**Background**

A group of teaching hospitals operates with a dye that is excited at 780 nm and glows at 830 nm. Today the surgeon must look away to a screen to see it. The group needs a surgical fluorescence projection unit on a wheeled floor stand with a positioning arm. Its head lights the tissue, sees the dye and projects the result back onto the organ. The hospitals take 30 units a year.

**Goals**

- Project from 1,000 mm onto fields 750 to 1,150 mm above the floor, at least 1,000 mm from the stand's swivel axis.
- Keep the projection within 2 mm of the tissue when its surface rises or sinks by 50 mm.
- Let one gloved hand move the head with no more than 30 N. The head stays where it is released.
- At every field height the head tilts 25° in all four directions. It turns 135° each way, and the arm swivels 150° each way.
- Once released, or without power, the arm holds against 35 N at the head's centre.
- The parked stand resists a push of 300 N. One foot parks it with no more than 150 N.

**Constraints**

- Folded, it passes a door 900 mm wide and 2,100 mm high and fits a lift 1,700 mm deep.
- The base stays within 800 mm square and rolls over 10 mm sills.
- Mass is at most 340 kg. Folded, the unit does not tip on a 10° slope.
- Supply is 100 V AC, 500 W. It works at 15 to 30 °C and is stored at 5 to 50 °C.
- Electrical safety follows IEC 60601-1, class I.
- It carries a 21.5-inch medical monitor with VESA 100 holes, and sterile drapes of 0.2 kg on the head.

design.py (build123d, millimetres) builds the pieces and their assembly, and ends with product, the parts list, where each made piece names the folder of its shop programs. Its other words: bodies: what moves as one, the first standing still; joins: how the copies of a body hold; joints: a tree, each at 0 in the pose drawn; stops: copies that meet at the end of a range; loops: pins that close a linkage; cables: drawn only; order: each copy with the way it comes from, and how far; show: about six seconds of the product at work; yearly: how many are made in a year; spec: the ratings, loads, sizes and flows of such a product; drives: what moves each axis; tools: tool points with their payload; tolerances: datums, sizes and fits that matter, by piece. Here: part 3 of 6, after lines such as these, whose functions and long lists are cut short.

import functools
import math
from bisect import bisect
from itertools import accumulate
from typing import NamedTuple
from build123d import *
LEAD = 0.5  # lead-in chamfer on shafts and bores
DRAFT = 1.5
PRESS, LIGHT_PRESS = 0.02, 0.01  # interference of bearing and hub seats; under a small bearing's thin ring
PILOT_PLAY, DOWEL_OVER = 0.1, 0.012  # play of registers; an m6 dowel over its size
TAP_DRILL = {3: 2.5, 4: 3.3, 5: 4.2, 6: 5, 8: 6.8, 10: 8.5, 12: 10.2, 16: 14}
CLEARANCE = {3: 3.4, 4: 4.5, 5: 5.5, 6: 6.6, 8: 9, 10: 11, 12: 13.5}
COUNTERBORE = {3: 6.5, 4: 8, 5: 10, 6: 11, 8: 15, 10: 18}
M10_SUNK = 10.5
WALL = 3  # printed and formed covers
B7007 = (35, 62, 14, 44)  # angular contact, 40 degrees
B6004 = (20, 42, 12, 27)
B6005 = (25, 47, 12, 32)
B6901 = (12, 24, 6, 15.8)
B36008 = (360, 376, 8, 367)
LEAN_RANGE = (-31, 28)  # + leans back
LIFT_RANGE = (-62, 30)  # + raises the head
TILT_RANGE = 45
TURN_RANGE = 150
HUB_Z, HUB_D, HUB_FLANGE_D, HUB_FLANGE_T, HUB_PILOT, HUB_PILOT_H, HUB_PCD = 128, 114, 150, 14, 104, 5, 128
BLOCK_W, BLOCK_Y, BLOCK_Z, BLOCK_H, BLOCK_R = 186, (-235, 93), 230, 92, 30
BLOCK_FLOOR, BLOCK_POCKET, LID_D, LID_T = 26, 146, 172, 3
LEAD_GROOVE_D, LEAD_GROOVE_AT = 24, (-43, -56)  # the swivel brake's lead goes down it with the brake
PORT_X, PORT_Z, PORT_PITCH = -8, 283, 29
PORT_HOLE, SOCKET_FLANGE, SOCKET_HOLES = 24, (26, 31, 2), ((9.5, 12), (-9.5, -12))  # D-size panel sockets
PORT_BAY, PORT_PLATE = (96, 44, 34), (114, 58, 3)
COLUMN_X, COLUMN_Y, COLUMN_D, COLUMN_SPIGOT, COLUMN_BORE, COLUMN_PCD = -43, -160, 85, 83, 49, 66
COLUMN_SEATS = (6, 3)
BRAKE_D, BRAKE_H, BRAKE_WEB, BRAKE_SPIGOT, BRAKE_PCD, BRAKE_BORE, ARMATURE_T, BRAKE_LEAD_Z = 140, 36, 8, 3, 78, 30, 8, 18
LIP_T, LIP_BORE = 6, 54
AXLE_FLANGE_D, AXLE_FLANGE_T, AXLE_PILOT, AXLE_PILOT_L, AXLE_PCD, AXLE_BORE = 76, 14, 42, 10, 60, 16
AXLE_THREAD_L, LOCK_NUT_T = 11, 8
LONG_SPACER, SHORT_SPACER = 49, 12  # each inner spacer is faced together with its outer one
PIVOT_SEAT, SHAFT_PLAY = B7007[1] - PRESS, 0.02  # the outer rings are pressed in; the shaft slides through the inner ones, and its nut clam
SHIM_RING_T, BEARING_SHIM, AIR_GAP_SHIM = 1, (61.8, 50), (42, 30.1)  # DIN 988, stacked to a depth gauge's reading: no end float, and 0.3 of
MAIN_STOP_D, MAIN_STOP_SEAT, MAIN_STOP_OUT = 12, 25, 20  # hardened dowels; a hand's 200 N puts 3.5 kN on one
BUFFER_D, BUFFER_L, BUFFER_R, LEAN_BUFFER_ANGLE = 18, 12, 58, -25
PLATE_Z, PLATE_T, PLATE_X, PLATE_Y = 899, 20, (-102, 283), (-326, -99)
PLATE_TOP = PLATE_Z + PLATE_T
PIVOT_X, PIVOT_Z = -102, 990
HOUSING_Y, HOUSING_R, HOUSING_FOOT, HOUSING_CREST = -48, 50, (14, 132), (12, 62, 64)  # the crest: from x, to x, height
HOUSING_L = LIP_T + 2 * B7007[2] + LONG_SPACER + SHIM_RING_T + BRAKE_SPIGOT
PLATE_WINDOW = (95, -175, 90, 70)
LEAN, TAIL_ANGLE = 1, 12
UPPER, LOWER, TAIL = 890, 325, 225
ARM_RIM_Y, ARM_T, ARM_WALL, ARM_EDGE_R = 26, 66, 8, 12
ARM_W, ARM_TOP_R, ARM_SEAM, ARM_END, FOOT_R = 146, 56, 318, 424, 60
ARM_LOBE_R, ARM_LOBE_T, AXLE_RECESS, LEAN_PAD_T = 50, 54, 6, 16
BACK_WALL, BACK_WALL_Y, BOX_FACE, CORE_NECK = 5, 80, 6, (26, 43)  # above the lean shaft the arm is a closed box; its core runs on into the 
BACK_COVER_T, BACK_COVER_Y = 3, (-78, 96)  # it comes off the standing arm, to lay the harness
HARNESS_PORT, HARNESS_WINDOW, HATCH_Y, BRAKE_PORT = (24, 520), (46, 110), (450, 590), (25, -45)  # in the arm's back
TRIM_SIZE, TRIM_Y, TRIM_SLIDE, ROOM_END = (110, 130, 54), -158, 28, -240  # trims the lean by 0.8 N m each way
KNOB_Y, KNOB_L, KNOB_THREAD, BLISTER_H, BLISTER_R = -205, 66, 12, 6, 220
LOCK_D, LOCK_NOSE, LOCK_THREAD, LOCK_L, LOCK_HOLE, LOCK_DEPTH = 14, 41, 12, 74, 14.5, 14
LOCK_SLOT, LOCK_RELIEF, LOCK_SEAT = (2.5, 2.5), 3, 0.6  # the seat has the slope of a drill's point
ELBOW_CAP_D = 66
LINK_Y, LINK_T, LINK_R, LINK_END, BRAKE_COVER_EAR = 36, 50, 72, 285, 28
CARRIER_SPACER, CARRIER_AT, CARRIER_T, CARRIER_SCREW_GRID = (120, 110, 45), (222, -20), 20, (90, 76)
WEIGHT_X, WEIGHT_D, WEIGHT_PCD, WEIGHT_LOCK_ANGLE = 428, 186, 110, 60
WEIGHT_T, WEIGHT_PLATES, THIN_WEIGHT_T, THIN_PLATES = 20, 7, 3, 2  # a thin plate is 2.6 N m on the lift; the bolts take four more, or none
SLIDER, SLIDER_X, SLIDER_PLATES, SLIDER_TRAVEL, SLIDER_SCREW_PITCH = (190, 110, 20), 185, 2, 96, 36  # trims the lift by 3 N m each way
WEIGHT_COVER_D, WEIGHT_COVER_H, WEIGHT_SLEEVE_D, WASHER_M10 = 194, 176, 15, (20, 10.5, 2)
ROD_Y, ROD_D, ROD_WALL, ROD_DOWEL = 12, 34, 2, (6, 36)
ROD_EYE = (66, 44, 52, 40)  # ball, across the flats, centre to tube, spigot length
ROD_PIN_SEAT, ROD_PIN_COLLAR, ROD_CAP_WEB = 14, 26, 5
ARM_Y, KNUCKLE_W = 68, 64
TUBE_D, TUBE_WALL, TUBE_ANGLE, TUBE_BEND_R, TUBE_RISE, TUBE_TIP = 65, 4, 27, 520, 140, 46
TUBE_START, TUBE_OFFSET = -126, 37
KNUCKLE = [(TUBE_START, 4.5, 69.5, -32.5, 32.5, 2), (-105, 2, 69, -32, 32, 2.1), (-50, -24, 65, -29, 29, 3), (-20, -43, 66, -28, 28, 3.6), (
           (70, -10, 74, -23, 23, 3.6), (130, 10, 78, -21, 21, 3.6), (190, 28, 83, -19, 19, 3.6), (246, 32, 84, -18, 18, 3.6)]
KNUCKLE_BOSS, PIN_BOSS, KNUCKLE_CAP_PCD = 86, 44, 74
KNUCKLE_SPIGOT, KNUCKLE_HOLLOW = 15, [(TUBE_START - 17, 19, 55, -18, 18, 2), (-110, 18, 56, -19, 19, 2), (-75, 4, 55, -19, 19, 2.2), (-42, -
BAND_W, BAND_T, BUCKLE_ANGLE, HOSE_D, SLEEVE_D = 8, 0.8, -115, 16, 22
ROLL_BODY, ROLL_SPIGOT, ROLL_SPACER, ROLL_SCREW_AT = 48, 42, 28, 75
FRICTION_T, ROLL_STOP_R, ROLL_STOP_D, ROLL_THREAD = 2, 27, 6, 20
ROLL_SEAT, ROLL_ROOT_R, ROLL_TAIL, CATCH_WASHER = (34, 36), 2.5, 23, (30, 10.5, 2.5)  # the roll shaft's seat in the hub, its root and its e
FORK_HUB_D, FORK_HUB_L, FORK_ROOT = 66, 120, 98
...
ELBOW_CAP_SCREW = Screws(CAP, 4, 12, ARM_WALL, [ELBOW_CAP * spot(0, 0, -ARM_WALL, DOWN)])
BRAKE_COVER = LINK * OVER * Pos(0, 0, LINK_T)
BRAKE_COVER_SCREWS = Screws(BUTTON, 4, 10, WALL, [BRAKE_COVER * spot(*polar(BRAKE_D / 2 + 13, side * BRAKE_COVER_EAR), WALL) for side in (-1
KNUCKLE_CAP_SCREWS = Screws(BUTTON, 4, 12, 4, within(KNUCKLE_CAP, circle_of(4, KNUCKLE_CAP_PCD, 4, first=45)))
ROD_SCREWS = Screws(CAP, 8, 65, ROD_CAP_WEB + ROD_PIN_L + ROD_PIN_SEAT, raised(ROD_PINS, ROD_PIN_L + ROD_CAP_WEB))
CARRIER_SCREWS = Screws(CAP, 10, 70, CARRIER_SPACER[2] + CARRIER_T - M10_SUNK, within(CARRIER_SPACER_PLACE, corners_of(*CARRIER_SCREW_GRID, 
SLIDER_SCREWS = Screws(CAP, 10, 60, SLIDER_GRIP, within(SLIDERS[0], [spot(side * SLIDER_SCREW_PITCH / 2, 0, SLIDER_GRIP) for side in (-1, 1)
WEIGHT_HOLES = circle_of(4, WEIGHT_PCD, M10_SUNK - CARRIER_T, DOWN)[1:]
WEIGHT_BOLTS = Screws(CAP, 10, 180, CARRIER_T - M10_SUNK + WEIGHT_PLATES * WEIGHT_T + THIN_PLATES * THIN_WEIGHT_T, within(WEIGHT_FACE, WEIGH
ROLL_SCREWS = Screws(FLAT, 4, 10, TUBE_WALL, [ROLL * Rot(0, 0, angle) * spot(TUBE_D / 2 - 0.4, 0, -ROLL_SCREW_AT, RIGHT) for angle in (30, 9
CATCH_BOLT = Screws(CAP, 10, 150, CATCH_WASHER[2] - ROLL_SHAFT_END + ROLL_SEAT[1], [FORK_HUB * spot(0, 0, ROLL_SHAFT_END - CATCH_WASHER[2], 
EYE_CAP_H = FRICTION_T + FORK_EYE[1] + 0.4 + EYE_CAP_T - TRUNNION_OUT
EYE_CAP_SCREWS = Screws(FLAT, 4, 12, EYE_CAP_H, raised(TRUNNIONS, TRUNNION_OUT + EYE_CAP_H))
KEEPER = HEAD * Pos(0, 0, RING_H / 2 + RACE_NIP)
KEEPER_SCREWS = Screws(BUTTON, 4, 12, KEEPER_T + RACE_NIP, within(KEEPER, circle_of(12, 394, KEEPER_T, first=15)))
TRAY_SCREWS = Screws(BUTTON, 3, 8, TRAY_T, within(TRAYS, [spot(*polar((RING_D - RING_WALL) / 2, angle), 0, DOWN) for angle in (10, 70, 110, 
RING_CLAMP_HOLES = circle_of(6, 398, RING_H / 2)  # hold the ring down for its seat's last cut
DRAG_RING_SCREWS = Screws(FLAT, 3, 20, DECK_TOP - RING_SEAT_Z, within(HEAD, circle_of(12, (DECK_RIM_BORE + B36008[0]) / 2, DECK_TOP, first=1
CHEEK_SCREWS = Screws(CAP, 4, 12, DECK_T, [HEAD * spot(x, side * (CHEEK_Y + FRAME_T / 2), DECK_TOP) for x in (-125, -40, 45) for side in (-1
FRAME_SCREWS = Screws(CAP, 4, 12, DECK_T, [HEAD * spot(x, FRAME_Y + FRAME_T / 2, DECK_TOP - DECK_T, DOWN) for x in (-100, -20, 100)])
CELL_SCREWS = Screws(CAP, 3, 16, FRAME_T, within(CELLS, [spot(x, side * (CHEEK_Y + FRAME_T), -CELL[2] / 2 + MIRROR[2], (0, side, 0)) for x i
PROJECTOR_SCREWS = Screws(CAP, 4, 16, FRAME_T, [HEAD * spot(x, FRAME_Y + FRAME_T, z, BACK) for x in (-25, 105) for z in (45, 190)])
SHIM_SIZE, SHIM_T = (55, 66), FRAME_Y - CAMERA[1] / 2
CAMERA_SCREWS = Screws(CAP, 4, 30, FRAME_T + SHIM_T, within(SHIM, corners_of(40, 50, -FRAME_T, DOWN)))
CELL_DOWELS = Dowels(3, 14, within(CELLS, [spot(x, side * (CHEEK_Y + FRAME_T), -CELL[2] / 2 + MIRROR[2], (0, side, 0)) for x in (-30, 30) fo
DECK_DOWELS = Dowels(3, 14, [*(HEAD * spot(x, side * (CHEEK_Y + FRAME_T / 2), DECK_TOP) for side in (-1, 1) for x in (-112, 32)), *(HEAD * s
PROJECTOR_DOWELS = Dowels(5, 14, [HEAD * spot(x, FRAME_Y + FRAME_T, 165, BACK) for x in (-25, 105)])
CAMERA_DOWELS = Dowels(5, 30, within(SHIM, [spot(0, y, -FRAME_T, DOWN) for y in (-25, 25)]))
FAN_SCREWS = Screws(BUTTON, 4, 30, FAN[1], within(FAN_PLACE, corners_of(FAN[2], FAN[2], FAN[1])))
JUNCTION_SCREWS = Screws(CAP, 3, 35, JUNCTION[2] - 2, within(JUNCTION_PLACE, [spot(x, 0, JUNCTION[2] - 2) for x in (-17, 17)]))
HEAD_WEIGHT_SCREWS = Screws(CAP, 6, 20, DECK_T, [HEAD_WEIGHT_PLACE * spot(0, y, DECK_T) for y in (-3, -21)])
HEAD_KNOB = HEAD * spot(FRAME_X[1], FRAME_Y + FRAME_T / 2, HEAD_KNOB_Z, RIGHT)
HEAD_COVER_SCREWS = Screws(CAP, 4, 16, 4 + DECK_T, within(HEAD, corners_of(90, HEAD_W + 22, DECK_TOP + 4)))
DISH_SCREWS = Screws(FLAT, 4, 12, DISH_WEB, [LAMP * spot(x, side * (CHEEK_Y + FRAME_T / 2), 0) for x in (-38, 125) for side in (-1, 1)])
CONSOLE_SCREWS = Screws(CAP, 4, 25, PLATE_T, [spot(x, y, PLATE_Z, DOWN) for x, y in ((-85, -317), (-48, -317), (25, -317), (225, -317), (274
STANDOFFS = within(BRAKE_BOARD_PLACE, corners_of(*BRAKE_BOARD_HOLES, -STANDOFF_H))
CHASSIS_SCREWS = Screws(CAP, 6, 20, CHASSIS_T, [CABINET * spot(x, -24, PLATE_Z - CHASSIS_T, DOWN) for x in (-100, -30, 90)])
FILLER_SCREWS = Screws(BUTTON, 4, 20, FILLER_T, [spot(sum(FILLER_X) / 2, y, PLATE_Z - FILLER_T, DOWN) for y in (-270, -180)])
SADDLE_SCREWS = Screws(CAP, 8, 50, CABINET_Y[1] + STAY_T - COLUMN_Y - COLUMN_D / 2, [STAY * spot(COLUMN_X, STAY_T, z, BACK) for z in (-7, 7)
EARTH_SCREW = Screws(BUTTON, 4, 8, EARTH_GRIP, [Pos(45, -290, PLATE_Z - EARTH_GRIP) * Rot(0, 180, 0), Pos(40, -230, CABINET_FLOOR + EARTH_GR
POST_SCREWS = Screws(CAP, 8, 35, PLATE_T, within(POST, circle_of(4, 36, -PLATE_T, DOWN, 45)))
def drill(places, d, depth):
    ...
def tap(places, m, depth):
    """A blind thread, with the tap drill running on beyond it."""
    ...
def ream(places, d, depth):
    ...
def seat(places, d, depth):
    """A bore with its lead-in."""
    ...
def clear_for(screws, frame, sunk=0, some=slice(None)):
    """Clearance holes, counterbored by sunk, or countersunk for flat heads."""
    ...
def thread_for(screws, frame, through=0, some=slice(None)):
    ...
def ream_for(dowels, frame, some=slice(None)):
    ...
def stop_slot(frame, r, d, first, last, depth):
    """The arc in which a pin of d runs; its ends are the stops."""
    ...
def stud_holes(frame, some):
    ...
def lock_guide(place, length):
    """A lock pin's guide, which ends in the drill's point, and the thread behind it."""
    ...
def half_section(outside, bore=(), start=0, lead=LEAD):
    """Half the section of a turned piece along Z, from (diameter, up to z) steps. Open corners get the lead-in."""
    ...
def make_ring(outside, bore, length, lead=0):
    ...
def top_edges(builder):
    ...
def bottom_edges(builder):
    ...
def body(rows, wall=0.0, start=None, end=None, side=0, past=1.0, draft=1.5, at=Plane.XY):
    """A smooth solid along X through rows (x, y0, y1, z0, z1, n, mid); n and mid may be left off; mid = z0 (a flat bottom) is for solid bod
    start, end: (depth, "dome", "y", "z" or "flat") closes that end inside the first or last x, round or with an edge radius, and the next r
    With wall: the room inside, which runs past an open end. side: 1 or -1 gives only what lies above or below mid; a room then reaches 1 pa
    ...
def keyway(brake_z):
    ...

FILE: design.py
def make_swivel_block():
    with BuildPart() as block:
        with BuildSketch():
            with Locations((0, sum(BLOCK_Y) / 2)):
                RectangleRounded(BLOCK_W, BLOCK_Y[1] - BLOCK_Y[0], BLOCK_R)
        extrude(amount=BLOCK_H)
        fillet(top_edges(block) + bottom_edges(block), 4)
        top, column = Pos(0, 0, BLOCK_H), Pos(COLUMN_X, COLUMN_Y, BLOCK_H)
        drill([top], LID_D + 0.6, LID_T)
        with BuildSketch(Plane(top)):
            Circle(BLOCK_POCKET / 2)
            with Locations(LEAD_GROOVE_AT):
                Circle(LEAD_GROOVE_D / 2)
        extrude(amount=BLOCK_FLOOR - BLOCK_H, mode=Mode.SUBTRACT)
        seat([Pos(0, 0, BLOCK_FLOOR)], B7007[1], BLOCK_FLOOR)
        seat([OVER], HUB_PILOT, HUB_PILOT_H + 2)
        seat([column], COLUMN_SPIGOT, COLUMN_SEATS[0])
        drill([column], 44, BLOCK_H - 34)
        with BuildSketch(Plane(BLOCK.inverse() * PORTS)):
            RectangleRounded(*PORT_BAY[:2], 8.5)
        extrude(amount=-PORT_BAY[2], mode=Mode.SUBTRACT)
        drill([spot(COLUMN_X, BLOCK_Y[0] + PORT_BAY[2], PORT_Z - BLOCK_Z, FRONT)], 20, 152)  # cable way to the column and the brake
        clear_for(COLUMN_FOOT_SCREWS, BLOCK, sunk=14)
        clear_for(HUB_SCREWS, BLOCK, sunk=9)
        for screws in (LID_SCREWS, PORT_SCREWS):
            thread_for(screws, BLOCK)
        thread_for(BRAKE_SCREWS, BLOCK, through=BLOCK_FLOOR, some=slice(4))
        tap(seen_from(BLOCK, [EQUIPOTENTIAL]), 6, 11)
        ream(seen_from(BLOCK, MAIN_STOPS[1:2]), MAIN_STOP_D, MAIN_STOP_SEAT)
    return block.part


def make_swivel_lid():
    with BuildPart() as lid:
        Cylinder(LID_D / 2, LID_T, align=HANGING)
        clear_for(LID_SCREWS, BLOCK * Pos(0, 0, BLOCK_H))
    return lid.part


def make_port_plate():
    with BuildPart() as plate:
        with BuildSketch():
            RectangleRounded(*PORT_PLATE[:2], 4)
        extrude(amount=PORT_PLATE[2])
        drill(seen_from(PORTS, SOCKETS), PORT_HOLE, PORT_PLATE[2])
        stud_holes(PORTS, slice(1))
        clear_for(PORT_SCREWS, PORTS)
        thread_for(SOCKET_SCREWS, PORTS, through=PORT_PLATE[2], some=slice(6))
    return plate.part


def make_column():
    d, (foot, head) = COLUMN_SPIGOT - 0.05, COLUMN_SEATS
    with BuildPart() as column:
        revolve(half_section([(d, foot + 0.5), (COLUMN_D, COLUMN_L - head - 0.5), (d, COLUMN_L)], [(COLUMN_BORE, COLUMN_L)]))
        for screws in (COLUMN_FOOT_SCREWS, COLUMN_HEAD_SCREWS):
            thread_for(screws, COLUMN)
        thread_for(SADDLE_SCREWS, COLUMN, through=(COLUMN_D - COLUMN_BORE) / 2)
    return column.part


def make_top_plate():
    (x0, x1), (y0, y1), ear = PLATE_X, PLATE_Y, PIVOT_X + HOUSING_FOOT[1]
    with BuildPart() as plate:
        with BuildSketch() as outline:
            Polygon((x0, y0), (x1, y0), (x1, y1), (ear, y1), (ear, HOUSING_Y), (x0, HOUSING_Y), align=None)
            fillet(outline.vertices(), 12)
            with Locations(PLATE_WINDOW[:2]):
                RectangleRounded(*PLATE_WINDOW[2:], 16, mode=Mode.SUBTRACT)
        extrude(amount=PLATE_T)
        seat([spot(COLUMN_X, COLUMN_Y, 0, DOWN)], COLUMN_SPIGOT, COLUMN_SEATS[1])
        drill([Pos(COLUMN_X, COLUMN_Y, PLATE_T)], 44, PLATE_T)
        clear_for(COLUMN_HEAD_SCREWS, PLATE, sunk=M10_SUNK)
        for screws in (HOUSING_SCREWS, CONSOLE_SCREWS, POST_SCREWS):
            clear_for(screws, PLATE)
        ream(seen_from(PLATE, HOUSING_DOWELS), 6, 10)
        thread_for(CHASSIS_SCREWS, PLATE, through=PLATE_T)
        tap(seen_from(PLATE, STANDOFFS), 3, 7)
        thread_for(EARTH_SCREW, PLATE, some=slice(1))
        thread_for(FILLER_SCREWS, PLATE)
        sockets, (pilot, deep) = seen_from(PLATE, STUDS), STUD_PILOT
        ream(sockets, pilot, deep + 1)
        with Locations(*raised(sockets, -deep - 1.5)):  # the drill's point
            Cone(0, pilot / 2 - 0.1, 0.3 * pilot, align=HANGING, mode=Mode.SUBTRACT)
        tap(sockets, 10, deep + STUD_THREAD_L + 3)
        drill([Pos(*KEY_SWITCH_AT, PLATE_T)], 16, PLATE_T)
    return plate.part


def barrel_bore(lip, length):
    """The seat of two 7007 bearings, bored from the far end down to the lip."""
    far = lip * Pos(0, 0, length)
    seat([far], PIVOT_SEAT, length - LIP_T)
    drill([far], LIP_BORE, length)


def housing_outline(grow=0):
    floor, (heel, toe), (left, right, crest) = PLATE_TOP - PIVOT_Z, HOUSING_FOOT, HOUSING_CREST
    with BuildSketch() as outline:
        Circle(HOUSING_R)
        Polygon(polar(HOUSING_R, 215), (heel, floor), (toe, floor), (toe, -12), (right, crest), (left, crest), polar(HOUSING_R, 110), align=None)
        fillet(outline.vertices().filter_by(lambda v: abs(math.hypot(v.X, v.Y) - HOUSING_R) < 0.01 and v.Y < -1).sort_by(Axis.Y)[0], 14)
        fillet(outline.vertices().filter_by(lambda v: v.X > 1 and v.Y > floor + 1), 10)
        if grow:
            offset(amount=grow, kind=Kind.INTERSECTION)
    return outline.sketch


def make_pivot_housing():
    with BuildPart() as housing:
        extrude(housing_outline(), HOUSING_L, dir=UP)
        barrel_bore(WORLD, HOUSING_L)
        middle = LEAN - LEAN_BUFFER_ANGLE
        stop_slot(OVER, BUFFER_R, BUFFER_D, middle + LEAN_RANGE[0], middle + LEAN_RANGE[1], 14)
        thread_for(BRAKE_SCREWS, HOUSING, some=slice(4, 8))
        thread_for(HOUSING_SCREWS, HOUSING)
        seat(seen_from(HOUSING, LEAN_LOCKS), LOCK_HOLE, LOCK_DEPTH)
        ream([place * OVER for place in seen_from(HOUSING, HOUSING_DOWELS)], 6, 11)
    return housing.part


# ---- Parallelogram

def journal(start, spacer, braked):
    """Steps of an axle from its shoulder on: two bearing seats, M35 x 1.5 for the lock nut KM7, and the brake's hub."""
    end, d = start + 2 * B7007[2] + spacer, B7007[0]
    return [(d - SHAFT_PLAY, end - 3), (d - 2.4, end), (d, end + AXLE_THREAD_L)] + braked * [(BRAKE_BORE + PRESS, end + SHIM_RING_T + BRAKE_SPIGOT + BRAKE_H + ARMATURE_T)]


def make_lean_shaft():
    shoulder = ARM_RIM_Y - ARM_T + LEAN_PAD_T - HOUSING_Y + LIP_T
    steps = [(AXLE_FLANGE_D, 0), (AXLE_PILOT - PILOT_PLAY, shoulder), *journal(shoulder, LONG_SPACER, True)]
    with BuildPart() as shaft:
        revolve(half_section(steps, [(AXLE_BORE + 8, -8), (AXLE_BORE, steps[-1][1])], start=-AXLE_FLANGE_T, lead=1))
        clear_for(AXLE_SCREWS, LEAN_SHAFT, sunk=6.5, some=slice(6))
        keyway(steps[-1][1] - BRAKE_H - ARMATURE_T)
    return shaft.part


def stub_axle(braked):
    shoulder = LINK_Y + LIP_T - ARM_RIM_Y + AXLE_RECESS
    steps = [(AXLE_PILOT - PILOT_PLAY, 0), (AXLE_FLANGE_D, AXLE_FLANGE_T), (AXLE_PILOT, shoulder), *journal(shoulder, SHORT_SPACER, braked)]
    with BuildPart() as axle:
        revolve(half_section(steps, [(AXLE_BORE, steps[-1][1])], start=-AXLE_PILOT_L, lead=1))
        clear_for(AXLE_SCREWS, LOW_AXLE, sunk=6.5, some=slice(6, 12))
        if braked:
            keyway(steps[-1][1] - BRAKE_H - ARMATURE_T)
    return axle.part


def make_lower_axle():
    return stub_axle(True)


def make_elbow_axle():
    return stub_axle(False)


def make_long_spacer():
    return make_ring(B7007[1] - 0.2, LIP_BORE + 2, LONG_SPACER, LEAD)


def make_short_spacer():
    return make_ring(B7007[1] - 0.2, LIP_BORE + 2, SHORT_SPACER, LEAD)


def make_long_inner_spacer():
    return make_ring(B7007[3] - 1, B7007[0] + 0.3, LONG_SPACER, LEAD)


def make_short_inner_spacer():
    return make_ring(B7007[3] - 1, B7007[0] + 0.3, SHORT_SPACER, LEAD)


def upright_outline(end, corner=0, inset=0):
    """Round at the elbow, widening to the lean pivot, then straight down to end."""
    half, r = ARM_W / 2 - inset, ARM_TOP_R - inset
    x, y = polar(r, math.degrees(math.atan2(ARM_W / 2 - ARM_TOP_R, UPPER)))
    with BuildSketch() as outline:
        with BuildLine():
            Polyline((-x, UPPER + y), (-half, 0), (-half, inset - end), (half, inset - end), (half, 0), (x, UPPER + y))
            ThreePointArc((x, UPPER + y), (0, UPPER + r), (-x, UPPER + y))
        make_face()
        if corner:
            fillet(outline.vertices().group_by(Axis.Y)[0], corner)
    return outline.sketch


def upright_room(inset, start=ROOM_END):
    levels = [start + inset, *[0] * (start < 0), UPPER - 50 - inset]
    with BuildSketch() as plan:
        Polygon(*[(side * (arm_half_width(y) - ARM_WALL - inset), y) for side in (1, -1) for y in levels[::side]], align=None)
        fillet(plan.vertices().group_by(Axis.Y)[0] + plan.vertices().group_by(Axis.Y)[-1], 14 - inset)
    return plan.sketch


def upright_as_cast(stock=0):
    """Its outside. Z runs from the rim to the face."""
    slope = math.tan(math.radians(DRAFT))
    with BuildPart() as arm:
        loft([Pos(0, 0, z) * upright_outline(ARM_SEAM, inset=z * slope) for z in (-stock, ARM_T)], ruled=True)
        fillet([e for e in top_edges(arm) if e.center().Y > 5 - ARM_SEAM], ARM_EDGE_R)
        with Locations((0, -LOWER, -stock)):
            Cone(ARM_LOBE_R + stock * slope, ARM_LOBE_R - ARM_LOBE_T * slope, ARM_LOBE_T + stock, align=ON_BASE)
        with BuildPart():  # the blister under the knob
            with Locations((BLISTER_R - BLISTER_H - ARM_W / 2, KNOB_Y, -stock)):
                Cone(BLISTER_R + stock * slope, BLISTER_R - ARM_LOBE_T * slope, ARM_LOBE_T + stock, align=ON_BASE)
            split(bisect_by=Plane.YZ.offset(ARM_WALL / 2 - ARM_W / 2), keep=Keep.BOTTOM)
    return arm.part

def upright_cores(stock=0):
    """The room inside, which opens at the back below the back wall, at the harness' window and behind the elbow's axle; and the hollow behind the lower axle."""
    floor, slope, pad, r = ARM_T - ARM_WALL, math.tan(math.radians(DRAFT)), LEAN_PAD_T - ARM_WALL, AXLE_PILOT / 2 - 5
    elbow, lower = (Pos(0, y, depth) * Cone(r + (depth + stock) * 1.4 * slope, r, depth + stock, align=HANGING, mode=Mode.PRIVATE) for y, depth in ((UPPER, floor), (-LOWER, ARM_LOBE_T - ARM_WALL)))
    with BuildPart() as room:
        loft([Pos(0, 0, z) * upright_room(z * slope) for z in (-stock, floor)], ruled=True)
        fillet(top_edges(room), 5)
        with Locations((0, BACK_WALL_Y, BACK_WALL)):
            Box(ARM_W, UPPER, ARM_T, align=(Align.CENTER, Align.MIN, Align.MAX), mode=Mode.SUBTRACT)
        fillet([e for e in room.edges() if abs(e.center().Z - BACK_WALL) < 0.01 and e.center().Y > BACK_WALL_Y + 1], 4)
        with BuildPart() as box:  # where the arm is closed, its face is thinner
            loft([Pos(0, 0, z) * upright_room(z * slope + 0.5, BACK_WALL_Y + 20) for z in (ARM_T / 2, ARM_T - BOX_FACE)], ruled=True)
            fillet(top_edges(box), 6)
        with BuildSketch(Plane.XY.offset(-stock)):
            with Locations(HARNESS_PORT):
                RectangleRounded(*HARNESS_WINDOW, 16)
        extrude(amount=stock + BACK_WALL + 1)
        with Locations(spot(0, UPPER, CORE_NECK[1], BACK)):
            Cylinder(CORE_NECK[0] / 2, 60, align=HANGING)
        add(elbow)
        with Locations((0, 0, floor)):
            Cone(AXLE_FLANGE_D / 2 + 2 - stock, AXLE_FLANGE_D / 2 + 2 + pad, pad + stock, align=HANGING, mode=Mode.SUBTRACT)
        for at, tip, height in ((polar(BUFFER_R, LEAN_BUFFER_ANGLE), 13, MAIN_STOP_SEAT + 6 - ARM_WALL), (LEAN_LOCK, 14, LINK_T - ARM_WALL)):  # bosses for the stop pin and the lock pin
            with Locations((*at, floor)):
                Cone(tip, tip + height * slope, height, align=HANGING, mode=Mode.SUBTRACT)
    return [room.part, lower]


def make_upright_arm():
    with BuildPart() as arm:
        add(upright_as_cast())
        add(upright_cores(), mode=Mode.SUBTRACT)
        drill([spot(0, y, 0, DOWN) for y in (UPPER, -LOWER)], AXLE_FLANGE_D + 2, AXLE_RECESS)
        seat(seen_from(UPRIGHT, [ELBOW_AXLE, LOW_AXLE]), AXLE_PILOT, AXLE_PILOT_L + 2)
        seat(seen_from(UPRIGHT, [LEAN_SHAFT * OVER]), AXLE_PILOT, LEAN_PAD_T)
        thread_for(AXLE_SCREWS, UPRIGHT, through=LEAN_PAD_T, some=slice(6))
        thread_for(AXLE_SCREWS, UPRIGHT, some=slice(6, 18))
        thread_for(BACK_COVER_SCREWS, UPRIGHT)
        clear_for(ELBOW_CAP_SCREW, UPRIGHT)
        ream(seen_from(UPRIGHT, MAIN_STOPS[2:]), MAIN_STOP_D, MAIN_STOP_SEAT)
        drill(seen_from(UPRIGHT, [TRIM_KNOB]), KNOB_THREAD, KNOB_STUD)
        thread_for(HOSE_CLAMP_SCREW, UPRIGHT)
        lock_guide(UPRIGHT.inverse() * LOCK_PINS[0], LINK_T)
        drill(seen_from(UPRIGHT, LIFT_LOCKS), LOCK_HOLE, LOCK_DEPTH)
    return arm.part


def make_lock_pin():
    """A screwdriver in its slot runs it out 22, into the hole; drawn back, its cone is screwed tight into the end of its guide."""
    r = (LOCK_D - PILOT_PLAY) / 2
    with BuildPart() as pin:
        revolve(half_section([(LOCK_THREAD, -LOCK_NOSE - LOCK_RELIEF), (LOCK_THREAD - 2.6, -LOCK_NOSE), (2 * r, 0)], start=-LOCK_L, lead=1))
        with Locations((0, 0, -LOCK_NOSE)):
            Cone(LOCK_THREAD / 2, r, LOCK_SEAT * (r - LOCK_THREAD / 2), align=HANGING)
        with Locations((0, 0, -LOCK_L)):
            Box(LOCK_D, *LOCK_SLOT, align=ON_BASE, mode=Mode.SUBTRACT)
    return pin.part


def make_back_cover():
    with BuildPart() as cover:
        with BuildSketch():
            add(upright_outline(-BACK_COVER_Y[0]))
            split(bisect_by=Plane.ZX.offset(BACK_COVER_Y[1]), keep=Keep.BOTTOM)
        extrude(amount=BACK_COVER_T, dir=DOWN)
        clear_for(BACK_COVER_SCREWS, UPRIGHT, some=slice(4, 8))
        drill([Pos(*BRAKE_PORT)], GROMMET_D, BACK_COVER_T)
        drill([Pos(*LEAN_LOCK)], CLEARANCE[LOCK_THREAD], BACK_COVER_T)
    return cover.part


def make_harness_hatch():
    """The hose leaves the arm at a slant, through its slot."""
    with BuildPart() as hatch:
        with BuildSketch() as outline:
            Polygon(*[(side * arm_half_width(y), y) for side in (1, -1) for y in HATCH_Y[::side]], align=None)
            fillet(outline.vertices(), 4)
            with Locations(HARNESS_PORT):
                SlotCenterToCenter(60, HOSE_D + 6, rotation=90, mode=Mode.SUBTRACT)
        extrude(amount=BACK_COVER_T, dir=DOWN)
        clear_for(BACK_COVER_SCREWS, UPRIGHT, some=slice(8, None))
    return hatch.part


def make_foot_plate():
    """It closes the arm's lower end, and carries the foot and the trim weight."""
    with BuildPart() as plate:
        with BuildSketch():
            add(upright_outline(ARM_END, FOOT_R))
            split(bisect_by=Plane.ZX.offset(BACK_COVER_Y[0] - 1), keep=Keep.BOTTOM)
            with Locations(*[(p.position.X, p.position.Y) for p in seen_from(UPRIGHT, TRIM_SCREWS.places)]):
                SlotCenterToCenter(TRIM_SLIDE, CLEARANCE[8], rotation=90, mode=Mode.SUBTRACT)
        extrude(amount=BACK_COVER_T, dir=DOWN)
        drill([Pos(0, -LOWER, 0)], AXLE_FLANGE_D + 2, BACK_COVER_T)
        clear_for(BACK_COVER_SCREWS, UPRIGHT, some=slice(4))
        clear_for(FOOT_SCREWS, UPRIGHT)
        drill(raised(seen_from(UPRIGHT, MAIN_STOPS[3:]), BACK_COVER_T), CLEARANCE[MAIN_STOP_D], BACK_COVER_T)
        drill(raised(seen_from(UPRIGHT, LIFT_LOCKS), BACK_COVER_T), LOCK_HOLE + 1, BACK_COVER_T)
    return plate.part


def make_arm_foot():
    half, top = ARM_W / 2 - 1, -ARM_SEAM - 1
    with BuildPart() as foot:
        with BuildSketch() as outline:
            Polygon((-half, top), (-half, 1 - ARM_END), (half, 1 - ARM_END), (half, top), align=None)
            fillet(outline.vertices().group_by(Axis.Y)[0], FOOT_R - 1)
        extrude(amount=ARM_T)
        fillet([e for e in top_edges(foot) if e.center().Y < top - 1], ARM_EDGE_R)
        with BuildSketch():
            with Locations((0, -LOWER + 20)):
                SlotCenterToCenter(40, 2 * ARM_LOBE_R + 4, rotation=90)
        extrude(amount=ARM_LOBE_T + 2, mode=Mode.SUBTRACT)
        thread_for(FOOT_SCREWS, UPRIGHT)
    return foot.part


def make_trim_weight():
    with BuildPart() as weight:
        Box(*TRIM_SIZE, align=ON_BASE)
        thread_for(TRIM_SCREWS, TRIM)
    return weight.part


def make_trim_knob():
    stud, r = KNOB_STUD, KNOB_THREAD / 2
    with BuildPart() as knob:  # M12 x 1; its tip bears on the trim weight
        with BuildSketch(Plane.XZ) as outline:
            Polygon((0, -stud), (r - 0.8, -stud), (r, 0.8 - stud), (r, -2), (r - 0.8, -2), (r - 0.8, 0.5), (22, 0.5), (22, 3), (9, 16), (9, KNOB_L - 18), (15, KNOB_L - 18), (15, KNOB_L), (0, KNOB_L), align=None)
            fillet(outline.vertices().group_by(Axis.Y)[-1].sort_by(Axis.X)[-1], 4)
        revolve()
    return knob.part


def make_elbow_cap():
    with BuildPart() as cap:
        Cylinder(ELBOW_CAP_D / 2, 10, align=ON_BASE)
        fillet(top_edges(cap), 3)
        thread_for(ELBOW_CAP_SCREW, ELBOW_CAP)
    return cap.part


def pin_seat(frame, k):
    """Where a rod pin stands in the link or the knuckle."""
    ream(seen_from(frame, ROD_PINS[k:k + 1]), B6004[0], ROD_PIN_SEAT + 1)
    thread_for(ROD_SCREWS, frame, some=slice(k, k + 1))


def make_lower_link():
    jog, at, low = 30, 108, CARRIER_AT[1] - CARRIER_SPACER[1] / 2 - 4
    lock, shoulder = (LINK.inverse() * LOCK_PINS[1]).position, polar(LINK_R, 126)
    with BuildPart() as link:
        with BuildSketch() as outline:
            with BuildLine():
                Polyline((0, -LINK_R), (at + jog, -LINK_R), (at + 2 * jog, low), (LINK_END, low), (LINK_END, low + CARRIER_SPACER[1] + 8), (at + 2 * jog, LINK_R + jog), (at + 0.7 * jog, LINK_R + jog),
                         (at, LINK_R), (lock.X + 16, lock.Y + 16), (lock.X - 16, lock.Y + 16), shoulder)
                ThreePointArc(shoulder, (-LINK_R, 0), (0, -LINK_R))
            make_face()
            fillet([v for v in outline.vertices() if v.X > 0.5], 12)
        extrude(amount=LINK_T, dir=DOWN)
        barrel_bore(OVER, LINK_T)
        middle = 90 + TAIL_ANGLE - LEAN
        stop_slot(WORLD, BUFFER_R, BUFFER_D, middle + LIFT_RANGE[0], middle + LIFT_RANGE[1], 15)
        thread_for(BRAKE_SCREWS, LINK, some=slice(8, 12))
        thread_for(BRAKE_COVER_SCREWS, LINK)
        pin_seat(LINK, 0)
        thread_for(CARRIER_SCREWS, LINK, through=LINK_T)
        lock_guide(LINK.inverse() * LOCK_PINS[1], LINK_T)
    return link.part


def make_carrier_spacer():
    with BuildPart() as spacer:
        Box(*CARRIER_SPACER, align=ON_BASE)
        clear_for(CARRIER_SCREWS, CARRIER_SPACER_PLACE)
    return spacer.part


def make_weight_carrier():
    """Its round end is the counterweight's front face."""
    start = CARRIER_AT[0] - CARRIER_SPACER[0] / 2 - 10
    with BuildPart() as carrier:
        with BuildSketch() as outline:
            with Locations((start, CARRIER_AT[1])):
                Rectangle(WEIGHT_X - start, CARRIER_SPACER[1] + 12, align=(Align.MIN, Align.CENTER))
            with Locations((WEIGHT_X, 0)):
                Circle(WEIGHT_COVER_D / 2)
            fillet([v for v in outline.vertices() if v.X < WEIGHT_X], 15)
        extrude(amount=CARRIER_T, dir=DOWN)
        fillet(top_edges(carrier), 5)
        clear_for(CARRIER_SCREWS, CARRIER, sunk=M10_SUNK)
        clear_for(WEIGHT_BOLTS, CARRIER, sunk=M10_SUNK)
        thread_for(SLIDER_SCREWS, CARRIER, through=CARRIER_T)
    return carrier.part


def make_lift_trim_plate():
    """It slides along the carrier, and two screws clamp it where the head floats."""
    with BuildPart() as plate:
        with BuildSketch():
            RectangleRounded(*SLIDER[:2], 12)
            SlotCenterToCenter(SLIDER_SCREW_PITCH + SLIDER_TRAVEL, CLEARANCE[10], mode=Mode.SUBTRACT)
        extrude(amount=SLIDER[2])
    return plate.part


def make_brake_cover():
    r, height = BRAKE_D / 2 + 1.5, BRAKE_H + ARMATURE_T + 3
    with BuildPart() as cover:
        Cylinder(r + WALL, height + WALL, align=ON_BASE)
        fillet(top_edges(cover), 5)
        with BuildSketch():
            with PolarLocations(r + 8, 2, -BRAKE_COVER_EAR, 2 * BRAKE_COVER_EAR, endpoint=True):
                SlotOverall(22, 14)
        extrude(amount=WALL)
        Cylinder(r, height, align=ON_BASE, mode=Mode.SUBTRACT)
        with BuildSketch(Plane.YZ.offset(r - WALL)):  # open to the rim, so that the cover goes on over the lead
            SlotCenterToCenter(2 * BRAKE_LEAD_Z, 7, rotation=90)
        extrude(amount=3 * WALL, mode=Mode.SUBTRACT)
        clear_for(BRAKE_COVER_SCREWS, BRAKE_COVER)
    return cover.part


def weight_disc(thickness):
    with BuildPart() as disc:
        Cylinder(WEIGHT_D / 2, thickness, align=ON_BASE)
        drill(WEIGHT_HOLES, CLEARANCE[10], CARRIER_T + thickness)
    return disc.part


def make_weight_plate():
    with BuildPart() as plate:
        add(weight_disc(WEIGHT_T))
        tap(raised([WEIGHT_LOCK], (WEIGHT_D - WEIGHT_COVER_D) / 2), 8, 15)
    return plate.part


def make_thin_weight_plate():
    return weight_disc(THIN_WEIGHT_T)


def make_weight_cover():
    with BuildPart() as cover:
        with BuildSketch(Plane.XZ) as wall:
            for inset, mode in ((0, Mode.ADD), (WALL + 0.5, Mode.SUBTRACT)):
                with BuildSketch(mode=mode) as half:
                    Rectangle(WEIGHT_COVER_D / 2 - inset, WEIGHT_COVER_H - inset, align=Align.MIN)
                    fillet(half.vertices().group_by(Axis.Y)[-1].sort_by(Axis.X)[-1], 14 - inset)
        revolve()
        drill([WEIGHT_LOCK], WEIGHT_SLEEVE_D + 0.6, 6)
    return cover.part


def eye_section(size, tube, wall):
    """A ball on a neck of the tube's diameter, and the spigot that goes into the tube; along X."""
    ball, _, neck, spigot = size
    r, small = tube / 2, tube / 2 - wall - 0.1
    with BuildSketch() as half:
        Circle(ball / 2)
        Polygon((0, 0), (neck + spigot, 0), (neck + spigot, small - 1), (neck + spigot - 1, small), (neck, small), (neck, r), (0, r), align=None)
        fillet([v for v in half.vertices() if abs(v.Y - r) < 0.01 and v.X < neck - 1], 18)
        split(bisect_by=Plane.ZX)
    return half.sketch


def make_rod_eye():
    ball, flats, neck, spigot = ROD_EYE
    with BuildPart() as eye:
        revolve(eye_section(ROD_EYE, ROD_D, ROD_WALL), Axis.X)
        Box(4 * ball, ball + 2, flats, mode=Mode.INTERSECT)
        seat([Pos(0, 0, flats / 2)], B6004[1] - PRESS, (flats + B6004[2]) / 2)
        drill([Pos(0, 0, flats / 2)], 35, flats)
        drill([Pos(neck + spigot / 2, 0, flats / 2)], ROD_DOWEL[0], flats)
    return eye.part


ROD_DOWELS = within(ROD_EYES, [Pos(ROD_EYE[2] + ROD_EYE[3] / 2, 0, -ROD_DOWEL[1] / 2)])


def make_rod():
    with BuildPart() as rod:
        with BuildSketch(Plane.YZ):
            Circle(ROD_D / 2)
            Circle(ROD_D / 2 - ROD_WALL, mode=Mode.SUBTRACT)
        extrude(amount=ROD_L)
        drill([Pos(x, 0, ROD_D / 2) for x in (ROD_EYE[3] / 2, ROD_L - ROD_EYE[3] / 2)], ROD_DOWEL[0], ROD_D)
    return rod.part


def make_rod_pin():
    shoulder, end = ROD_PIN_L - B6004[2], ROD_PIN_L - 0.2
    with BuildPart() as pin:
        revolve(half_section([(B6004[0] - 0.03, 0), (ROD_PIN_COLLAR, shoulder), (B6004[0], end)], [(CLEARANCE[8], end)], start=-ROD_PIN_SEAT))
    return pin.part


def make_rod_cap():
    """The pin's screw clamps it on the bearing's inner ring; the eye turns round it."""
    height = (ROD_EYE[1] - B6004[2]) / 2
    with BuildPart() as cap:
        revolve(half_section([(ROD_PIN_COLLAR, 1), (B6004[1] - 1.4, height)], [(CLEARANCE[8], ROD_CAP_WEB), (COUNTERBORE[8], height)]))
    return cap.part


# ---- Upper arm

KNUCKLE_PIN = polar(TAIL, TUBE_ANGLE - TAIL_ANGLE)


def knuckle_hollow():
    return body(KNUCKLE_HOLLOW, end=(14, "dome"), draft=0)


def knuckle_as_cast(stock=0):
    slope, half = math.tan(math.radians(DRAFT)), KNUCKLE_W / 2 + stock
    with BuildPart() as knuckle:
        for x, solid in ((TUBE_START, body(KNUCKLE, end=(28, "z"))),
                         (TUBE_START - KNUCKLE_SPIGOT, spot(TUBE_START + 5, TUBE_OFFSET, 0, LEFT) * Solid.make_cone(TUBE_D / 2 - TUBE_WALL - 0.8, TUBE_D / 2 - TUBE_WALL - 1.5, KNUCKLE_SPIGOT + 5))):
            with BuildPart():
                add(solid)
                with BuildSketch(Plane.XZ):  # draft on the end face
                    Polygon((x + 0.01, 0), (x + 40 * slope, 40), (x - 5, 40), (x - 5, -40), (x + 40 * slope, -40), align=None)
                extrude(amount=100, both=True, mode=Mode.SUBTRACT)
        for at, d, faces in (((0, 0), KNUCKLE_BOSS, (1, -1)), (KNUCKLE_PIN, PIN_BOSS, (1,))):
            for side in faces:
                with BuildSketch(Plane.XY.offset(side * 0.5)):
                    with Locations(at):
                        Circle(d / 2)
                extrude(amount=side * (half - 0.5), taper=DRAFT)
        for align, ends in ((ON_BASE, 1), (HANGING, -1)):  # the bore is cast small
            Cone(*(LIP_BORE / 2 - 4, LIP_BORE / 2 - 4 + 2 * half * slope)[::ends], half, align=align, mode=Mode.SUBTRACT)
    return knuckle.part


def make_knuckle():
    with BuildPart() as knuckle:
        add(knuckle_as_cast())
        add(knuckle_hollow(), mode=Mode.SUBTRACT)
        barrel_bore(KNUCKLE_AT.inverse() * BARRELS[2], KNUCKLE_W)
        thread_for(KNUCKLE_CAP_SCREWS, KNUCKLE_AT)
        pin_seat(KNUCKLE_AT, 1)
    return knuckle.part


def make_knuckle_cap():
    reach = KNUCKLE_W - LIP_T - 2 * B7007[2] - SHORT_SPACER - SHIM_RING_T
    with BuildPart() as cap:
        revolve(half_section([(B7007[1] - 0.06, 0), (KNUCKLE_BOSS - 2, 4)], start=-reach))
        seat([spot(0, 0, -reach, DOWN)], LIP_BORE + 1, reach - 2)
        clear_for(KNUCKLE_CAP_SCREWS, KNUCKLE_CAP)
    return cap.part


def swept_tube(path, d, wall):
    with BuildPart() as tube:
        with BuildSketch(Plane(path @ 0, z_dir=path % 0)):
            Circle(d / 2)
            Circle(d / 2 - wall, mode=Mode.SUBTRACT)
        sweep(path=path)
    return tube.part


def make_arm_tube():
    bend_end = along_tube(TUBE_ANGLE)
    with BuildLine() as path:
        Line((0, 0), (TUBE_RISE, 0))
        ThreePointArc((TUBE_RISE, 0), along_tube(TUBE_ANGLE / 2).position, bend_end.position)
        Line(bend_end.position, (bend_end * Pos(TUBE_TIP, 0, 0)).position)
    with BuildPart() as tube:
        add(swept_tube(path.wire(), TUBE_D, TUBE_WALL))
        clear_for(ROLL_SCREWS, TUBE)
    return tube.part


# ---- Gimbal

def make_roll_housing():
    end = -ROLL_BODY - ROLL_SPIGOT
    with BuildPart() as housing:
        revolve(half_section([(TUBE_D - 2 * TUBE_WALL - 0.3, -ROLL_BODY), (TUBE_D, 0)], [(B6005[1] - PRESS, -LIP_T), (40, 1 - LIP_T), (B6005[0] + 2, 0)], start=end))
        stop_slot(WORLD, ROLL_STOP_R, ROLL_STOP_D, 180 - TILT_RANGE, 180 + TILT_RANGE, 4)
        thread_for(ROLL_SCREWS, ROLL, through=5.5)
    return housing.part


def make_roll_spacer():
    return make_ring(B6005[1] - 0.2, 41, ROLL_SPACER, LEAD)


def make_roll_washer():
    return make_ring(46, ROLL_SEAT[0] + 1, FRICTION_T)


def make_roll_shaft():
    """It carries the head: 86 N m give 96 MPa in its root, and a hand's 200 N on a stop 195. The catch bolt runs through it into the hub, and holds the head if shaft or nut fail.

    M20 x 1 for the adjusting nut. A pin through one of the roll housing's screw holes holds the nut, and rocking the fork sets it.
    """
    seat_end, d = ROLL_END - FRICTION_T, ROLL_THREAD
    with BuildPart() as shaft:
        revolve(half_section([(d, seat_end - 12.5), (d - 1.6, seat_end - 10), (d - 0.02, seat_end + 1), (B6005[0] - 0.02, 0), (ROLL_SEAT[0] + 2 * PRESS, ROLL_SEAT[1])], start=ROLL_SHAFT_END, lead=1))
        fillet([e for e in shaft.edges().filter_by(GeomType.CIRCLE) if abs(e.center().Z) < 0.01 and e.radius < B6005[0] / 2], ROLL_ROOT_R)
        clear_for(CATCH_BOLT, FORK_HUB)
    return shaft.part


def make_fork_hub():
    with BuildPart() as hub:
        revolve(half_section([(FORK_HUB_D, FORK_HUB_L)], lead=1))
        seat([OVER], *ROLL_SEAT)
        thread_for(CATCH_BOLT, FORK_HUB)
        with BuildSketch(Plane.XZ):
            with Locations((0, FORK_ROOT + 20)):
                SlotCenterToCenter(40, FORK_D + 0.2, rotation=90)
        extrude(amount=FORK_HUB_D, both=True, mode=Mode.SUBTRACT)
        ream([spot(-ROLL_STOP_R, 0, 0, DOWN)], ROLL_STOP_D, 15)
    return hub.part


def u_path(half, reach, r):
    with BuildLine() as path:
        FilletPolyline((-half, 0), (-half, reach), (half, reach), (half, 0), radius=r)
    return path.wire()


FORK_LEG = FORK_REACH - FORK_EYE[2]
FORK_TUBE = FORK * Pos(-FORK_LEG, 0, 0) * Rot(0, 0, -90)
FORK_DOWELS = within(FORK_EYES, [Pos(FORK_EYE[2] + FORK_EYE[3] / 2, 0, -FORK_D / 2)])


def make_fork():
    with BuildPart() as fork:
        add(swept_tube(u_path(FORK_HALF, FORK_LEG, FORK_BEND_R), FORK_D, FORK_WALL))
        drill(raised(seen_from(FORK_TUBE, FORK_DOWELS), FORK_D), 5, FORK_D)
    return fork.part


def make_fork_eye():
    ball, flats, neck, spigot = FORK_EYE
    face = Pos(0, 0, flats / 2)
    with BuildPart() as eye:
        revolve(eye_section(FORK_EYE, FORK_D, FORK_WALL), Axis.X)
        Box(4 * ball, ball + 2, flats, mode=Mode.INTERSECT)
        seat([face], EYE_BORE, flats - LIP_T - B6901[2] + 0.5)
        drill([face], B6901[1] - LIGHT_PRESS, flats - LIP_T)
        drill([face], 19, flats)
        stop_slot(face.inverse() * OVER, TILT_PIN_R, TILT_PIN_D, -TILT_RANGE, TILT_RANGE, 5)
        drill([Pos(neck + spigot / 2, 0, flats / 2)], 5, flats)
    return eye.part


def make_eye_cap():
    """It is screwed to the trunnion's end, and comes off to set the friction."""
    with BuildPart() as cap:
        revolve(half_section([(EYE_BORE - 0.8, EYE_CAP_H - EYE_CAP_T), (EYE_CAP_D, EYE_CAP_H)]))
        clear_for(EYE_CAP_SCREWS, TRUNNIONS[0] * Pos(0, 0, TRUNNION_OUT), some=slice(1))
    return cap.part


def make_tilt_washer():
    return make_ring(29, B6901[0] + 0.4, FRICTION_T)


def make_trunnion():
    seat_end, d = FRICTION_T + LIP_T + B6901[2], B6901[0]
    with BuildPart() as trunnion:  # M12 x 1 for the adjusting nut
        revolve(half_section([(d - 0.02, seat_end + 4), (d - 1.6, seat_end + 6.5), (d, TRUNNION_OUT)], start=-TRUNNION_SEAT))
        thread_for(EYE_CAP_SCREWS, TRUNNIONS[0], some=slice(1))
        drill([spot(0, d / 2, -TRUNNION_SEAT / 2, BACK)], 4, d)
    return trunnion.part


TILT_PINS = within(TRUNNIONS, [Pos(TILT_PIN_R, 0, 0)])
TRUNNION_PINS = [HEAD * spot(0, side * (RING_PAD - TRUNNION_SEAT / 2), -RING_H / 2, DOWN) for side in (-1, 1)]


def make_gimbal_ring():
    """Its underside is hollowed out for the ribbon, on into the two lugs."""
    wall_r = RING_D / 2 - RING_WALL
    with BuildPart() as ring:
        with BuildSketch(Plane.XY.offset(-RING_H / 2)) as outline:
            Circle(RING_D / 2)
            RectangleRounded(RING_PAD_W, 2 * RING_PAD, 4)
            fillet([v for v in outline.vertices() if abs(v.Y) > 1 and abs(math.hypot(v.X, v.Y) - RING_D / 2) < 0.01], 9)
        extrude(amount=RING_H)
        drill([Pos(0, 0, RING_H / 2)], RING_BORE, RING_H)
        seat([Pos(0, 0, RING_H / 2)], B36008[1] + RACE_PLAY, RING_H / 2 - RING_SEAT_Z)
        with BuildSketch(Plane.XY.offset(-RING_H / 2)) as relief:
            Circle(wall_r)
            RectangleRounded(RING_PAD_W - 2 * RING_WALL, 2 * (RING_PAD - RING_PAD_T), 9)
            with Locations(Rot(0, 0, DRAG_ANGLE) * Pos(RING_D / 2, 0)):
                Rectangle(RING_D - RING_BORE + 10, 28, mode=Mode.SUBTRACT)
            corners = [v for v in relief.vertices() if abs(v.Y) > 1 and abs(math.hypot(v.X, v.Y) - wall_r) < 0.01]
            fillet(corners, 9)
        extrude(amount=RING_RELIEF, mode=Mode.SUBTRACT)
        drill(seen_from(HEAD, TRUNNIONS), B6901[0], RING_PAD_T + 1)
        ream(seen_from(HEAD, TRUNNION_PINS), 4, 36)
        drill(seen_from(HEAD, TILT_PINS), TILT_PIN_D, RING_PAD_T + 10)
        drill(seen_from(HEAD, [GLAND]), GLAND_THREAD, RING_WALL + 9)
        thread_for(TRAY_SCREWS, HEAD)
        drill(seen_from(HEAD, [DRAG]), 12, 13)
        drill(seen_from(HEAD, [DRAG]), TAP_DRILL[12], 28)
        thread_for(KEEPER_SCREWS, HEAD)
        drill(RING_CLAMP_HOLES, CLEARANCE[5], RING_H / 2)
    return ring.part


def make_ribbon_tray():
    """Two halves shut the ring and its lugs from below; the ribbon runs on them."""
    with BuildPart() as tray:
        with BuildSketch() as outline:
            Circle(RING_D / 2)
            RectangleRounded(RING_PAD_W, 2 * (RING_PAD - RING_PAD_T + 4), 4)
            fillet([v for v in outline.vertices() if abs(v.Y) > 1 and abs(math.hypot(v.X, v.Y) - RING_D / 2) < 0.01], 9)
            Circle(DRUM_LIP_D / 2 + 1.5, mode=Mode.SUBTRACT)
            split(bisect_by=Plane.ZX.offset(0.2))
        extrude(amount=TRAY_T)
        clear_for(TRAY_SCREWS, TRAYS[0], some=slice(4))
    return tray.part


def make_drag_pad():
    with BuildPart() as pad:
        revolve(half_section([(DRAG_D, DRAG_PAD_L)]))
    return pad.part


def make_keeper():
    """Its spigot clamps the head bearing's outer ring; its tab stops the head's swivel."""
    half = 180 - TURN_RANGE - math.degrees(math.asin(STOP_PIN_D / 2 / TURN_PIN_R))
    with BuildPart() as keeper:
        with BuildSketch():
            Circle(KEEPER_D / 2)
            Circle(KEEPER_BORE / 2, mode=Mode.SUBTRACT)
            with BuildLine():
                inner = CenterArc((0, 0), KEEPER_TAB_R, -half, 2 * half)
                outer = CenterArc((0, 0), KEEPER_BORE / 2 + 5, -half, 2 * half)
                Line(inner @ 0, outer @ 0)
                Line(inner @ 1, outer @ 1)
            make_face()
        extrude(amount=KEEPER_T)
        with BuildSketch():
            Circle(B36008[1] / 2 - 0.2)
            Circle(DECK_LIP_D / 2 + 0.5, mode=Mode.SUBTRACT)
        extrude(amount=RING_SEAT_Z + B36008[2] - RING_H / 2 - RACE_NIP)
        clear_for(KEEPER_SCREWS, KEEPER)
    return keeper.part


def make_drag_ring():
    """It clamps the head bearing's inner ring against the deck, and the friction pad rubs on it."""
    with BuildPart() as ring:
        revolve(half_section([(DECK_D, RING_SEAT_Z)], [(DECK_RIM_BORE, RING_SEAT_Z)], start=RING_SEAT_Z - DRAG_RING_H, lead=0))
        thread_for(DRAG_RING_SCREWS, HEAD)
    return ring.part

# ---- Head

def make_deck():
    top, flange_z = Pos(0, 0, DECK_TOP), RING_SEAT_Z + B36008[2]
    with BuildPart() as deck:
        revolve(half_section([(B36008[0] - RACE_PLAY, flange_z), (DECK_D, flange_z + DECK_LIP_GAP), (DECK_LIP_D, DECK_TOP)], start=RING_SEAT_Z + RACE_NIP, lead=0))
        drill([spot(0, 0, RING_SEAT_Z, DOWN)], DECK_RIM_BORE, DECK_TOP - DECK_T - RING_SEAT_Z)
        drill([top * Pos(x, 0, 0) for x in (BEAM_X, PROJECTOR_X)], LENS_D + 6, DECK_T)
        with BuildSketch(Plane(top)):
            with Locations((0, -82), (0, 88)):
                SlotOverall(170, 40)
            with Locations((105, 0)):
                SlotOverall(80, 56, rotation=90)
        extrude(amount=-DECK_T, mode=Mode.SUBTRACT)
        drill([top * Pos(-TURN_PIN_R, 0, 0)], STOP_PIN_D, DECK_T)
        drill(seen_from(HEAD, HEAD_COVER_SCREWS.places), COVER_SCREW_HOLE, HEAD_COVER_SCREWS.grip)
        for screws in (CHEEK_SCREWS, FRAME_SCREWS, HEAD_WEIGHT_SCREWS, DRAG_RING_SCREWS):
            clear_for(screws, HEAD)
        ream_for(DECK_DOWELS, HEAD)
    return deck.part


def make_head_weight():
    with BuildPart() as weight:
        Box(*HEAD_WEIGHT, align=HANGING)
        thread_for(HEAD_WEIGHT_SCREWS, HEAD_WEIGHT_PLACE)
    return weight.part


def make_optical_frame():
    with BuildPart() as frame:
        with BuildSketch() as outline:
            with Locations((sum(FRAME_X) / 2, FRAME_H / 2)):
                Rectangle(FRAME_X[1] - FRAME_X[0], FRAME_H)
            fillet(outline.vertices().group_by(Axis.Y)[-1], 8)
            with Locations((FAN_AT[0], FAN_AT[1] - DECK_TOP)):
                Circle(FAN[0] / 2 - 2, mode=Mode.SUBTRACT)
            for at, size in (((-72, 58), (66, 66)), ((40, 144), (90, 40))):
                with Locations(at):
                    RectangleRounded(*size, 10, mode=Mode.SUBTRACT)
        extrude(amount=FRAME_T)
        for screws in (PROJECTOR_SCREWS, CAMERA_SCREWS):
            clear_for(screws, FRAME)
        for screws in (FAN_SCREWS, JUNCTION_SCREWS):
            thread_for(screws, FRAME, through=FRAME_T)
        thread_for(FRAME_SCREWS, FRAME)
        ream_for(DECK_DOWELS, FRAME, slice(4, None))
        for dowels in (PROJECTOR_DOWELS, CAMERA_DOWELS):
            ream_for(dowels, FRAME)
        tap(seen_from(FRAME, [HEAD_KNOB]), 4, 10)
    return frame.part


def make_camera_shim():
    with BuildPart() as shim:
        Box(*SHIM_SIZE, SHIM_T, align=ON_BASE)
        clear_for(CAMERA_SCREWS, SHIM)
        ream_for(CAMERA_DOWELS, SHIM)
    return shim.part


def make_cheek():
    with BuildPart() as cheek:
        with BuildSketch():
            with Locations((sum(CHEEK_X) / 2, CHEEK_H / 2)):
                Rectangle(CHEEK_X[1] - CHEEK_X[0], CHEEK_H)
            with Locations((sum(CHEEK_X) / 2, CHEEK_H - 42)):
                RectangleRounded(150, 44, 12, mode=Mode.SUBTRACT)
        extrude(amount=FRAME_T)
        clear_for(CELL_SCREWS, CHEEKS[0], some=slice(0, None, 2))
        thread_for(CHEEK_SCREWS, CHEEKS[0], some=slice(0, None, 2))
        thread_for(DISH_SCREWS, CHEEKS[0], some=slice(1, None, 2))
        ream_for(CELL_DOWELS, CHEEKS[0], slice(0, None, 2))
        ream_for(DECK_DOWELS, CHEEKS[0], slice(2))
    return cheek.part


def make_mirror_cell():
    with BuildPart() as cell:
        with Locations((0, 0, MIRROR[2])):
            Box(*CELL, align=HANGING)
        for size, depth in (((MIRROR[0] + 0.6, MIRROR[1] + 0.6), MIRROR[2]), (CELL_WINDOW, CELL[2])):
            with BuildSketch(Plane.XY.offset(MIRROR[2])):
                RectangleRounded(*size, 4.5)
            extrude(amount=-depth, mode=Mode.SUBTRACT)
        thread_for(CELL_SCREWS, CELLS[0], some=slice(4))
        ream_for(CELL_DOWELS, CELLS[0], slice(4))
    return cell.part


UPWARD = Plane((0, 0, 0), x_dir=(0, 0, 1), z_dir=(0, 1, 0))  # rows run up; across them lie x and y


def head_rows(*levels):
    return [(z, inset - HEAD_L / 2, HEAD_L / 2 - inset, inset - HEAD_W / 2, HEAD_W / 2 - inset, 3) for z, inset in levels]


def cover_ears(z, height):
    with BuildSketch(Plane.XY.offset(z)) as ears:
        with Locations(*[(p.position.X, p.position.Y - math.copysign(3, p.position.Y)) for p in seen_from(HEAD, HEAD_COVER_SCREWS.places)]):
            SlotOverall(21, 15, rotation=90)
    extrude(ears.sketch, height)
